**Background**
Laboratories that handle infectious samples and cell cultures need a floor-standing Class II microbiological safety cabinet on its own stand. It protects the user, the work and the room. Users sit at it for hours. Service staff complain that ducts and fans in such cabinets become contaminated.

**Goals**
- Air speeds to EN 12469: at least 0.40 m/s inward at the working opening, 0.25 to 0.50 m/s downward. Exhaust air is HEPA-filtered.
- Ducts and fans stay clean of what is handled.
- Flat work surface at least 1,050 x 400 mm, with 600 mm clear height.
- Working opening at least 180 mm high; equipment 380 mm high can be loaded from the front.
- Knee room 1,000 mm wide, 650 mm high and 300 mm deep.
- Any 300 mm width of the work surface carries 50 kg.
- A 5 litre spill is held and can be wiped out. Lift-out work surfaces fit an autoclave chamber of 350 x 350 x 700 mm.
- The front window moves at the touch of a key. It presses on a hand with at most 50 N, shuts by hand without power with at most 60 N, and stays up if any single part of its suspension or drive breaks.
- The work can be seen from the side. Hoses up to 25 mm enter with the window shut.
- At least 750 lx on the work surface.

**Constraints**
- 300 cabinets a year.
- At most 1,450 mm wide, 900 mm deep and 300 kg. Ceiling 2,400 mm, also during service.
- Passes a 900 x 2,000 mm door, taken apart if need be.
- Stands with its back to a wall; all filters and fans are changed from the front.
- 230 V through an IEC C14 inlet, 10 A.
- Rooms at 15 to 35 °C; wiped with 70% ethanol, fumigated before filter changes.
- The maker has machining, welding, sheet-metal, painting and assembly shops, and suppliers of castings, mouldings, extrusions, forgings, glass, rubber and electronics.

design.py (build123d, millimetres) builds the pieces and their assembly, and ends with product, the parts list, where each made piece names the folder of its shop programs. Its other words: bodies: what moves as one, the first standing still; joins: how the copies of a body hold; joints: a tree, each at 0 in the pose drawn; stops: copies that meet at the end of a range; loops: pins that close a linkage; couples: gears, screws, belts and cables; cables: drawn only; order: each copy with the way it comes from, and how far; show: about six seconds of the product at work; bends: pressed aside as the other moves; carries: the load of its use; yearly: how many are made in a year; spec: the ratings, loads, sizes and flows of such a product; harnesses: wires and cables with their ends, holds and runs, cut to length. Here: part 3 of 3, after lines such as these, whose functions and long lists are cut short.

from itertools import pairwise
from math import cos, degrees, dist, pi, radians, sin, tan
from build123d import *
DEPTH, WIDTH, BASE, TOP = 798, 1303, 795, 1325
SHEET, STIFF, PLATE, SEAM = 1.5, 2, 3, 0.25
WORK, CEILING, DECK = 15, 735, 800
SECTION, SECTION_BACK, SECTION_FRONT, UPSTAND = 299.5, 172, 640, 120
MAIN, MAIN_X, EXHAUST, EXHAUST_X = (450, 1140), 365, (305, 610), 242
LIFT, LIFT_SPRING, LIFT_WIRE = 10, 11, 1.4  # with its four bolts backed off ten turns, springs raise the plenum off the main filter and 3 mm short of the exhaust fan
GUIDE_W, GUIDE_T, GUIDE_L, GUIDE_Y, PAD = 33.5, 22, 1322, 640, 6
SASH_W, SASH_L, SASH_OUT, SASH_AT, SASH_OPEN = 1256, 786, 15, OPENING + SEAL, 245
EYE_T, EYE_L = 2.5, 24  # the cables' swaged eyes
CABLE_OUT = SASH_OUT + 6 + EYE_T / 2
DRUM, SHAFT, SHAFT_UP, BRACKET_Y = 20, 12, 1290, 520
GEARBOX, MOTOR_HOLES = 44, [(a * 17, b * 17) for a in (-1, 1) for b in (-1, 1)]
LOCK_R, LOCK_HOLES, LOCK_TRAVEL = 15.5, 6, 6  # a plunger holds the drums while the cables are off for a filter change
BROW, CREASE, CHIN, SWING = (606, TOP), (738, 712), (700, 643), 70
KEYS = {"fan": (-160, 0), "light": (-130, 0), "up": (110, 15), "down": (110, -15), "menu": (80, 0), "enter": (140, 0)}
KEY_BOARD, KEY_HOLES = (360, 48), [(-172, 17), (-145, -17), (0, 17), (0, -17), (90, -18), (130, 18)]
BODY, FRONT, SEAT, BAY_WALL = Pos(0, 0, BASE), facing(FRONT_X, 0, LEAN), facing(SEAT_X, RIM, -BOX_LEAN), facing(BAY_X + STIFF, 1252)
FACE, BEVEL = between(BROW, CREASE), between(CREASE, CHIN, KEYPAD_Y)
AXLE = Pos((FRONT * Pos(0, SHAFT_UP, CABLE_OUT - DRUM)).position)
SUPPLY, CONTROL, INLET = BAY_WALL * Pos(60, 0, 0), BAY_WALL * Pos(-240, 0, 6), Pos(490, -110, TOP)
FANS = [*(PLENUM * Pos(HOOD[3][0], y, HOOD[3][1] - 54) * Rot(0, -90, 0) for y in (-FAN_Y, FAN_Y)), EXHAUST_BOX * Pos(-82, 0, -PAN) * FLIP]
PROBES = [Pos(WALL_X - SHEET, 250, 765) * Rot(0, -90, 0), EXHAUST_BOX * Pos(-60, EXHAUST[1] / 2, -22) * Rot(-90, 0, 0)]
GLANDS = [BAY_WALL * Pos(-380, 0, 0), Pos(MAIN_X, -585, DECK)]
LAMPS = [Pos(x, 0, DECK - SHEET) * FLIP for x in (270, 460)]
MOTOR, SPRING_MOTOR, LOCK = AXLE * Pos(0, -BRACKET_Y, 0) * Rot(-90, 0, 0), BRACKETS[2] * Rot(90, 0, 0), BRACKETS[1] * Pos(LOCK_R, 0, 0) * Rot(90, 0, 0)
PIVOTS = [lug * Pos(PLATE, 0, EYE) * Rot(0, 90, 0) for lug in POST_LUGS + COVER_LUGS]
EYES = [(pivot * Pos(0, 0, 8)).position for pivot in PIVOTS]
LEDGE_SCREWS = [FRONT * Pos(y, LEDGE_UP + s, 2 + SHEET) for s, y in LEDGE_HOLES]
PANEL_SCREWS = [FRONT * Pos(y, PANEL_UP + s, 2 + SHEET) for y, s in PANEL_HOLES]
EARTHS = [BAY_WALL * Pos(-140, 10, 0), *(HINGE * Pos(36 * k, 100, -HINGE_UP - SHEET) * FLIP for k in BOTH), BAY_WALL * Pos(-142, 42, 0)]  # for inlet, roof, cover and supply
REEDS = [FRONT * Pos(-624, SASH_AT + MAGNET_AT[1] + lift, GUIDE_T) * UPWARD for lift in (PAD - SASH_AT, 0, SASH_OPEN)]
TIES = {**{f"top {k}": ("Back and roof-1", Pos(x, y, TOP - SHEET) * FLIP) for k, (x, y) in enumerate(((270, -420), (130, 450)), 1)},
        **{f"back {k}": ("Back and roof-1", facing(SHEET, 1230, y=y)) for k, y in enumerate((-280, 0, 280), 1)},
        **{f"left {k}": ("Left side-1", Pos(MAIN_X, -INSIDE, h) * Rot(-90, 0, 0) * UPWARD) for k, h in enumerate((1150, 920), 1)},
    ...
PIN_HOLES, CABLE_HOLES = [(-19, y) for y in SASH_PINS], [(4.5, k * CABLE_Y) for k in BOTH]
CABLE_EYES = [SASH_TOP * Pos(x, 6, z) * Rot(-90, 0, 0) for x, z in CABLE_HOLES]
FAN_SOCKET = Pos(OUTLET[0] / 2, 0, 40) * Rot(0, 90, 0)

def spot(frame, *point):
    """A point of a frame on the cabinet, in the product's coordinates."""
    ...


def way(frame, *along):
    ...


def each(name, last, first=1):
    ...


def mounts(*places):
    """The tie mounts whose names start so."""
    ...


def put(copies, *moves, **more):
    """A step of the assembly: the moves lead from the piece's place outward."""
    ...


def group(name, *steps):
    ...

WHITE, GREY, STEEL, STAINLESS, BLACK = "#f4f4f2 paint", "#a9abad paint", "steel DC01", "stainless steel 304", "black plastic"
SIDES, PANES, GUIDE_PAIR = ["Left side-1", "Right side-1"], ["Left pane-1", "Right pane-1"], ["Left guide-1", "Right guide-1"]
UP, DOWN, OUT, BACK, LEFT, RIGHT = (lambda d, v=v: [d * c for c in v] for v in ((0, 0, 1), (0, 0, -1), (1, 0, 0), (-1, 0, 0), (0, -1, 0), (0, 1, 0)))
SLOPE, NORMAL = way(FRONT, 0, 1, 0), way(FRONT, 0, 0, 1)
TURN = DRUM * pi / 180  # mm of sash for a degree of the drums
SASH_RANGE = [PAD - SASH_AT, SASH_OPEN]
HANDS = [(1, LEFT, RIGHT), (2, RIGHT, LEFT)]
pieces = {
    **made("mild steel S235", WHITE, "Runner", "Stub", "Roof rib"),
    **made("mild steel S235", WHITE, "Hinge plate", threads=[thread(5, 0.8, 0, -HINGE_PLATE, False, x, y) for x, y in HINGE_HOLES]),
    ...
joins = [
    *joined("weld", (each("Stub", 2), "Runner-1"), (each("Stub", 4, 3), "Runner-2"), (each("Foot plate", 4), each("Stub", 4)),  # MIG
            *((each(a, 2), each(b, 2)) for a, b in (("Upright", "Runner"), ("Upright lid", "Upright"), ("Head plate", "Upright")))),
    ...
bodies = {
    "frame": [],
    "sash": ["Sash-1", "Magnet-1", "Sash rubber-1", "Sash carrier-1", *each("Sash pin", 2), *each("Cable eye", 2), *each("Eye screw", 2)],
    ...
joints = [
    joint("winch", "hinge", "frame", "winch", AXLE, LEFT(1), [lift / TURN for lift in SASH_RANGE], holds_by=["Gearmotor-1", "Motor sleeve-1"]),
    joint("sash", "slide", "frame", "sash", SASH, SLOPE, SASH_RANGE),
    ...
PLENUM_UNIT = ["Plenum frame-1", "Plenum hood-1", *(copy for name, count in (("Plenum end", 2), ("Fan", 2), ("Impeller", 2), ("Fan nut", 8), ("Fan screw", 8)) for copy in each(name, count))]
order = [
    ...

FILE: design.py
    group("main filter", put("Main filter-1"), put("Main gasket-1", DOWN(30)), put("Main gasket-2", UP(30))),
    put("@main filter", UP(3), OUT(800), aside={copy: UP(LIFT) for copy in PLENUM_UNIT}), put(each("Lift bolt", 4), UP(160), OUT(700)),
    put("Power supply-1", OUT(10), DOWN(5), OUT(300)), put(each("Supply screw", 2), OUT(300)), put("Mains inlet-1", UP(60)),
    put(["Earth nut-1", "Earth nut-4"], OUT(300)), put("Mains guard-1", DOWN(15), OUT(300)), put(each("Guard screw", 2), DOWN(30), OUT(300)),
    *(step for k in (1, 2) for step in (group(f"diffuser {k}", put(f"Diffuser-{k}"), put(f"Screen-{k}", DOWN(30))), put(f"@diffuser {k}", OUT(14), DOWN(100), OUT(700)))),
    put(each("Diffuser screw", 4), DOWN(100), OUT(300)),
    group("panel", put("Service panel-1"), put("Panel gasket-1", way(FRONT, 0, 0, -30))),
    put("@panel", way(FRONT, 0, 0, 200)), put("Panel ledge-1", way(FRONT, 0, 0, 200)),
    put(each("Panel screw", len(LEDGE_SCREWS + PANEL_SCREWS)), way(FRONT, 0, 0, 200)), put("Wiper-1", way(FRONT, 0, 0, 200)),
    *(step for k in (1, 2, 3) for step in (
        group(f"cassette {k}", put(f"Filter cassette-{k}"), put(f"Cassette gasket-{k}", way(SEAT, 0, 0, -30))),
        put(f"@cassette {k}", way(SEAT, 0, 40, 0), way(SEAT, 0, 0, 10), way(SEAT, 0, 660, 0), OUT(700)))),
    put("Clamp bar-1", way(SEAT, 0, 0, 30), way(SEAT, 0, 300, 0), OUT(700)), put(each("Wing nut", 4), way(SEAT, 0, 0, 30), way(SEAT, 0, 300, 0), OUT(700)),
    group("guard", put("Filter guard-1"), put(each("Spill channel", 3), UP(30))), put("@guard", UP(100), OUT(700)),
    put(each("Worktop", 4), UP(100), OUT(700)),
    *(step for k, out, inward in HANDS for step in (
        group(f"guide {k}", put(GUIDE_PAIR[k - 1]), put(f"Guide liner-{k}", inward(40)), put(f"Sash stop-{k}", way(FRONT, 0, -30, 0))),
        put(f"@guide {k}", out(100)))),
    *(group(f"lug {k}", put(f"Strut lug-{k}"), put(f"Strut nut-{k}", way(PIVOTS[k - 1], 0, 0, -30))) for k in (1, 2, 3, 4)),
    *(put(what, way(FRONT, 0, 0, 200)) for what in ("@lug 1", "@lug 2", ["Sill seal-1", *each("Guide screw", 4), *each("Lug screw", 4), *each("Reed switch", 3), *mounts("guide")])),
    group("sash", put("Sash-1"), put("Sash rubber-1", way(FRONT, 0, 60, 0)), put("Sash carrier-1", way(FRONT, 0, 60, 0)), put(each("Sash pin", 2), way(FRONT, 0, 0, -30)),
          put("Magnet-1", way(FRONT, 0, 0, 30))),
    put("@sash", way(FRONT, 0, 1200, 0)), put(each("Top stop", 2), way(FRONT, 0, 120, 0)),
    group("balancer", put("Drive bracket-3"), put(["Spring motor-1", "Spring hub-1"], LEFT(60)), put(each("Motor screw", 8, 5), RIGHT(60))),
    group("bearing", put("Drive bracket-2"), put("Bush-1", RIGHT(100)), put(["Drum lock-1", "Lock plunger-1"], LEFT(60))),
    group("drive", put("Drive bracket-1"), put(["Gearmotor-1", "Motor sleeve-1"], RIGHT(60)), put(each("Motor screw", 4), LEFT(60)), put("Shaft-1", RIGHT(200)),
          put("@balancer", RIGHT(400)), put("@bearing", RIGHT(100)), put("Drum-1", LEFT(60)), put("Drum-2", RIGHT(60)), put(each("Drive pin", 4), OUT(60))),
    put("@drive", OUT(20), DOWN(20), OUT(300)), put(each("Bracket screw", 6), OUT(60), DOWN(5), OUT(300)),
    put(each("Cable eye", 2), way(FRONT, 0, 0, 200)), put(each("Eye screw", 2), way(FRONT, 0, 0, 200)),
    *(step for k, out, inward in HANDS for step in (put([f"Strut tube-{k}", f"Strut rod-{k}"], way(FRONT, 0, 0, 200)), put(f"Strut pin-{k}", out(60)))),
    group("key board", put("Key board-1"), put(each("Key switch", len(KEYS)) + each("Key cap", len(KEYS)) + ["Display-1"], way(BEVEL, 0, 0, 30))),
    group("cover", put("Cover-1"), put(each("Hinge plate", 4, 3), BACK(200)), put("Earth stud-3", UP(30)), put(each("Key standoff", len(KEY_HOLES)), way(BEVEL, 0, 0, 40)),
          put("@lug 3", BACK(200)), put("@lug 4", BACK(200)), put(mounts("cover") + each("Cover buffer", 2), BACK(200)),
          put("@key board", way(BEVEL, 0, 0, -30), BACK(200)), put(each("Key screw", len(KEY_HOLES)), way(BEVEL, 0, 0, -200)),
          put("Keypad seal-1", way(BEVEL, 0, 0, 30)), put("Keypad overlay-1", way(BEVEL, 0, 0, 30))),
    put("@cover", OUT(200)), put(each("Roof leaf", 2) + each("Cover leaf", 2), UP(40)), put(each("Hinge screw", 8), UP(40)),
    # What follows is fitted with the cover raised; its way in is given with the cover shut, between cover and sash
    *(put(f"Earth nut-{k}", DOWN(25), OUT(x), way(FRONT, 0, -800, 0)) for k, x in ((2, 68), (3, -4))),
    *(put(f"Strut pin-{k + 2}", inward(60), way(FRONT, 0, -100, 0), way(FRONT, 0, 0, -10), way(FRONT, 0, -600, 0)) for k, out, inward in HANDS),
]


def end(copy, by, frame, point, out, **more):
    return {"on": copy, "by": by, "at": spot(frame, *point), "out": way(frame, *out), **more}


def ties(d, *names):
    """Holds for a bundle of that diameter."""
    return {name: {"tie": mounts(name)[0], "at": spot(TIES[name][1], 0, 0, 4.6 + d / 2), "along": way(TIES[name][1], 1, 0, 0)} for name in names}


def gland(copy, frame):
    return {"by": copy, "at": spot(frame, 0, 0, 8), "along": way(frame, 0, 0, 1)}


def via(x, y, h):
    return [x, y, BASE + h]


harnesses = [
    {"name": "Mains", "after": "Mains inlet-1",
     "ends": {"inlet": end("Mains inlet-1", "spade 4.8", INLET, (0, 0, -30), (0, 0, -1), row=RIGHT(1), pitch=9),
              "supply": end("Power supply-1", "ferrule", SUPPLY, (-107.5, 36, 18), (-1, 0, 0), row=DOWN(1), pitch=9.5),
              "earth": end("Earth stud-1", "ring M5", EARTHS[0], (0, 0, 0), (1, 0, 0), row=OUT(1)),
              "bond": end("Earth stud-4", "ring M5", EARTHS[3], (0, 0, 0), (1, 0, 0), row=OUT(1))},
     "holds": {"fork": {"at": via(462, -100, 1258), "along": way(Pos(), -1, 0, 0)}},
     "runs": [["inlet", 43, "fork", 65, "supply"], ["fork", 49, "earth"], ["fork", 65, "bond"]],
     "wires": [["L", "inlet.1", "supply.1", "1.5 mm2 brown", 3.4], ["N", "inlet.2", "supply.2", "1.5 mm2 blue", 3.4],
               ["PE", "inlet.3", "earth.1", "1.5 mm2 green-yellow"], ["PE", "bond.1", "supply.3", "1.5 mm2 green-yellow"]]},
    {"name": "Cover earth", "after": "Hinge screw-1",
     "ends": {name: end(f"Earth stud-{k + 1}", "ring M5", EARTHS[k], (0, 0, 0), (0, -1, 0), row=DOWN(1)) for k, name in ((1, "roof"), (2, "cover"))},
     "runs": [["roof", 160, via(546, 165, 1296), "cover"]],
     "wires": [["PE", "roof.1", "cover.1", "1.5 mm2 green-yellow flex"]]},
    {"name": "Low voltage", "after": "Mains inlet-1",
     "ends": {"supply": end("Power supply-1", "ferrule", SUPPLY, (-107.5, -34, 18), (-1, 0, 0), row=DOWN(1), pitch=8), "board": {"board": "Control board-1", "ref": "J1"}},
     "runs": [{"via": ["supply", 155, via(485, -130, 1212), "board"], "cover": "twisted"}],
     "wires": [[net, f"supply.{k}", f"board.{k}", f"AWG16 {colour}", 7] for k, (net, colour) in enumerate(3 * [("+24V", "red")] + 3 * [("GND", "black")], 1)]},
    {"name": "Fan room", "after": "Board screw-1",  # tied to the shell only; it unplugs from what comes out with the filters
     "ends": {"board": {"board": "Control board-1", "ref": "J2", "fitted_in_place": True},
              **{f"fan{k}": end(f"Fan-{k}", "Mini-Fit 2x2", fan * FAN_SOCKET, (0, 0, 10), (0, 0, 1), row=RIGHT(1), after=step) for k, fan, step in zip((1, 2, 3), FANS, ("Lift bolt-1", "Lift bolt-1", "Fan screw-9"))},
              **{f"probe{k}": end(f"Airflow probe-{k}", "JST PH 3", probe, (0, 0, 22), (0, 0, 1), row=UP(1), after="Exhaust nut-1") for k, probe in enumerate(PROBES, 1)},
              **{f"lamp{k}": end(f"Lamp-{k}", "spring", lamp, (12 * side, 520, 7), (side, 0, 0), row=RIGHT(1), pitch=4) for k, lamp, side in zip((1, 2), LAMPS, (1, -1))}},
     "holds": {"bay": gland("Bay gland-1", GLANDS[0]), "deck": gland("Deck gland-1", GLANDS[1]),
               **ties(9.3, "top 1"), **ties(8, "back 1"), **ties(6.4, "back 2", "back 3"), **ties(4.8, "top 2"), **ties(3.4, "left 1", "left 2", "duct")},
     "runs": [["board", 165, via(505, -340, 1243), "bay"],
              *({"via": run, "cover": "ties"} for run in (
                  ["bay", 195, "top 1", 370, via(70, -400, 1270), "back 1", 290, "back 2", 290, "back 3", 275, via(40, 420, 1280), "top 2", 270, via(220, 450, 1270), "fan2"],
                  ["top 1", 260, via(200, -450, 1270), "fan1"], ["back 1", 500, via(60, -200, 1140), via(235, -125, 1117), "fan3"],
                  ["bay", 355, via(370, -560, 1240), "left 1", 240, "left 2", 135, "deck"])),
              ["back 3", 275, via(130, 385, 1195), "probe2"], ["back 3", 400, via(25, 300, 1050), "duct", 195, via(60, 250, 775), "probe1"],
              ["deck", 145, via(335, -545, 765), "lamp1"], ["deck", 145, via(395, -545, 765), "lamp2"]],
     "wires": [*(wire for k in (1, 2, 3) for wire in (
                   [f"FEED{k}", f"board.{k}", f"fan{k}.1", "AWG18 red", 5.8], ["GND", f"board.{k + 10}", f"fan{k}.2", "AWG18 black", 5.8],
                   [f"PWM{k}", f"board.{k + 4}", f"fan{k}.3", "AWG24 yellow"], [f"TACH{k}", f"board.{k + 14}", f"fan{k}.4", "AWG24 white"])),
               *(wire for k in (1, 2) for wire in (
                   ["+5V", f"board.{k + 7}", f"probe{k}.1", "AWG24 orange", 0.02], ["GND", f"board.{k + 17}", f"probe{k}.2", "AWG24 black", 0.02],
                   [f"FLOW{k}", f"board.{10 * k}", f"probe{k}.3", "AWG24 green"],
                   ["FEED4", "board.4", f"lamp{k}.1", "AWG24 red", 0.75], ["LAMP", "board.14", f"lamp{k}.2", "AWG24 blue", 0.75]))]},
    {"name": "Sash", "after": "Bracket screw-1",
     "ends": {"board": {"board": "Control board-1", "ref": "J3"}, "motor": end("Gearmotor-1", "lead", MOTOR, (-70, 4, GEARBOX - 1), (0, 0, 1)),
              **{f"reed{k}": end(f"Reed switch-{k}", "lead", reed, (14, 0, 3), (1, 0, 0)) for k, reed in enumerate(REEDS, 1)}},
     "holds": ties(4, "roof 1", "roof 2", "guide 1", "guide 2", "guide 3"),
     "runs": [["board", 135, via(490, -330, 1300), "roof 1", 165, "roof 2", 170, via(520, -592, 1298), via(578, -600, 1298), "guide 1", 187, spot(FRONT, -GUIDE_Y, 1165, GUIDE_T + 2.5), "guide 2"],
              {"via": ["guide 2", 226, "guide 3"], "cover": "ties"},
              ["roof 1", 105, "motor"], ["guide 3", 95, "reed1"], ["guide 2", 112, "reed2"], ["guide 1", 53, "reed3"]],
     "wires": [["MOTOR1", "board.1", "motor.1", "AWG22 red", 1.1], ["MOTOR2", "board.5", "motor.2", "AWG22 black", 1.1],
               *(wire for k, net in enumerate(("SHUT", "WORK", "OPEN"), 1) for wire in (
                   [net, f"board.{k + 1}", f"reed{k}.1", "AWG26 white"], ["GND", f"board.{k + 5}", f"reed{k}.2", "AWG26 black"]))]},
    {"name": "Keypad", "after": "Hinge screw-1",
     "ends": {"board": {"board": "Control board-1", "ref": "J4"}, "keys": {"board": "Key board-1", "ref": "J1"}},
     "holds": ties(3, "roof 3", "cover 1", "cover 2", "cover 3"),
     "runs": [{"via": ["board", 65, "roof 3", 260, via(550, -150, 1298), "cover 1", 425, "cover 2", 365, "cover 3", 150, "keys"], "cover": "braid"}],
     "wires": [[net, f"board.{k}", f"keys.{k}", f"AWG26 {colour}", 0.05] for k, (net, colour) in enumerate((("+5V", "red"), ("GND", "black"), ("SDA", "white"), ("SCL", "yellow")), 1)]},
]

KEY_CURVE = [[0, 0.5], [0.15, 2.5], [0.25, 1.5], [0.3, 3]]
spec = {
    "size": [DEPTH, WIDTH, BASE + TOP + 10], "grams": 267000, "volts": 230, "watts": 390, "mates": [["Mains inlet-1", "IEC C14"]],
    "wetted": [*each("Worktop", 4), *each("Spill channel", 3), "Filter guard-1", "Spill dam-1", *each("Spill kerb", 2), *each("Pocket floor", 2), "Trough-1", *each("Rim screw", 18, 7), *each("Stand bolt", 4)],
    "meets": ["water", "ethanol"], "range_c": [15, 35],
    "flows": [{"of": "air", "bar": 0.006, "in": spot(FRONT, 0, SASH_AT / 2, -10), "out": via(EXHAUST_X, 0, TOP - 4), "open": {"sash": 0}}],
    "work": [{"drive": "winch", "by": "motor", "out": "sash", "travel": SASH_RANGE[1] - SASH_RANGE[0], "newtons": 30, "rated": 20000}],  # the motor's rating; with the spring motor's help the sash asks 0.4 N m
    "loads": [{"on": "Worktop-2", "newtons": 150, "way": DOWN(1), "at": via(738, -SECTION / 2, WORK - 8.5)}],  # a forearm on the intake's lip
    "acts": [
        *({"act": "key press", "joint": f"{name} key", "from": 0, "to": 0.3, "grip": f"Key cap-{k}", "at": spot(BEVEL, *KEYS[name], 2), "by": ["snap dome of the bought switch"],
           "curve": KEY_CURVE, "source": "worked"} for k, name in enumerate(KEYS, 1) if name in ("fan", "light", "up", "down")),
        {"act": "lift", "joint": "worktop 2", "from": 0, "to": 90, "grip": "Worktop-2", "at": via(649, -SECTION / 2, WORK - 7.3), "by": [], "curve": [[0, 36], [90, 36]], "source": "worked"},
        {"act": "swing the cover up", "joint": "cover", "from": 0, "to": SWING, "grip": "Cover-1", "at": via(CHIN[0] - 11, 0, CHIN[1] + SHEET / 2), "by": ["Strut tube-1", "Strut tube-2"],
         "curve": [[0, 5], [15, -16], [30, -27], [45, -28], [SWING, -19]], "source": "worked"}],
}

product = {
    "name": "Class II safety cabinet on stand",
    "yearly": 300,
    "pieces": pieces,
    "bodies": bodies,
    "joins": joins,
    "joints": joints,
    # A reed switch closes 9 mm before its height, and the controller runs on by that much; at the rubber stops the clutch slips
    "stops": [{"joint": "sash", "at": SASH_RANGE[0], "between": ["Sash-1", "Sash stop-1"]},
              {"joint": "sash", "at": SASH_RANGE[1], "between": ["Sash-1", "Top stop-1"]},
              {"joint": "cover", "at": 0, "between": ["Cover buffer-1", "Left guide-1"]},
              {"joint": "drum lock", "at": LOCK_TRAVEL, "between": ["Lock plunger-1", "Drum lock-1"]},
              {"joint": "cover", "at": SWING, "between": ["Strut rod-1", "Strut tube-1"]}],
    "loops": [{"between": [f"strut tube {k}", "cover"], "at": spot(Pos(eye)), "axis": LEFT(1)} for k, eye in enumerate(EYES[2:], 1)],
    "couples": [{"follows": "sash", "drive": "winch", "ratio": TURN, "drum": "Drum-1", "cable": True}],
    "bends": [["Wiper-1", "Sash-1"], ["Sill seal-1", "Sash-1"]],
    # Each cable has two dead turns and 3.5 working turns on its drum, a crimped stop there and an eye that unscrews from the carrier; only the free fall is drawn
    "cables": [{"d": 2, "finish": STAINLESS, "through": [["winch", spot(AXLE, 0, y, 0), NORMAL], ["frame", spot(FRONT, y, SHAFT_UP, CABLE_OUT), way(FRONT, 0, -1, 0)],
                                                         ["sash", spot(eye, EYE_L, 0, EYE_T / 2), way(FRONT, 0, -1, 0)]]} for eye, (_, y) in zip(CABLE_EYES, CABLE_HOLES)],
    "harnesses": harnesses,
    "carries": [{"on": ["Worktop-2"], "newtons": 490}],
    "spec": spec,
    "order": order,
    "show": [{"light": True, "seconds": 0.5}, {"move": {"winch": SASH_RANGE[1] / TURN}, "seconds": 1.5}, {"move": {"winch": SASH_RANGE[0] / TURN}, "seconds": 2},
             {"move": {"winch": 0}, "seconds": 1}, {"move": {f"fan {k}": 1440 for k in (1, 2, 3)}, "seconds": 1, "steady": True}],
}
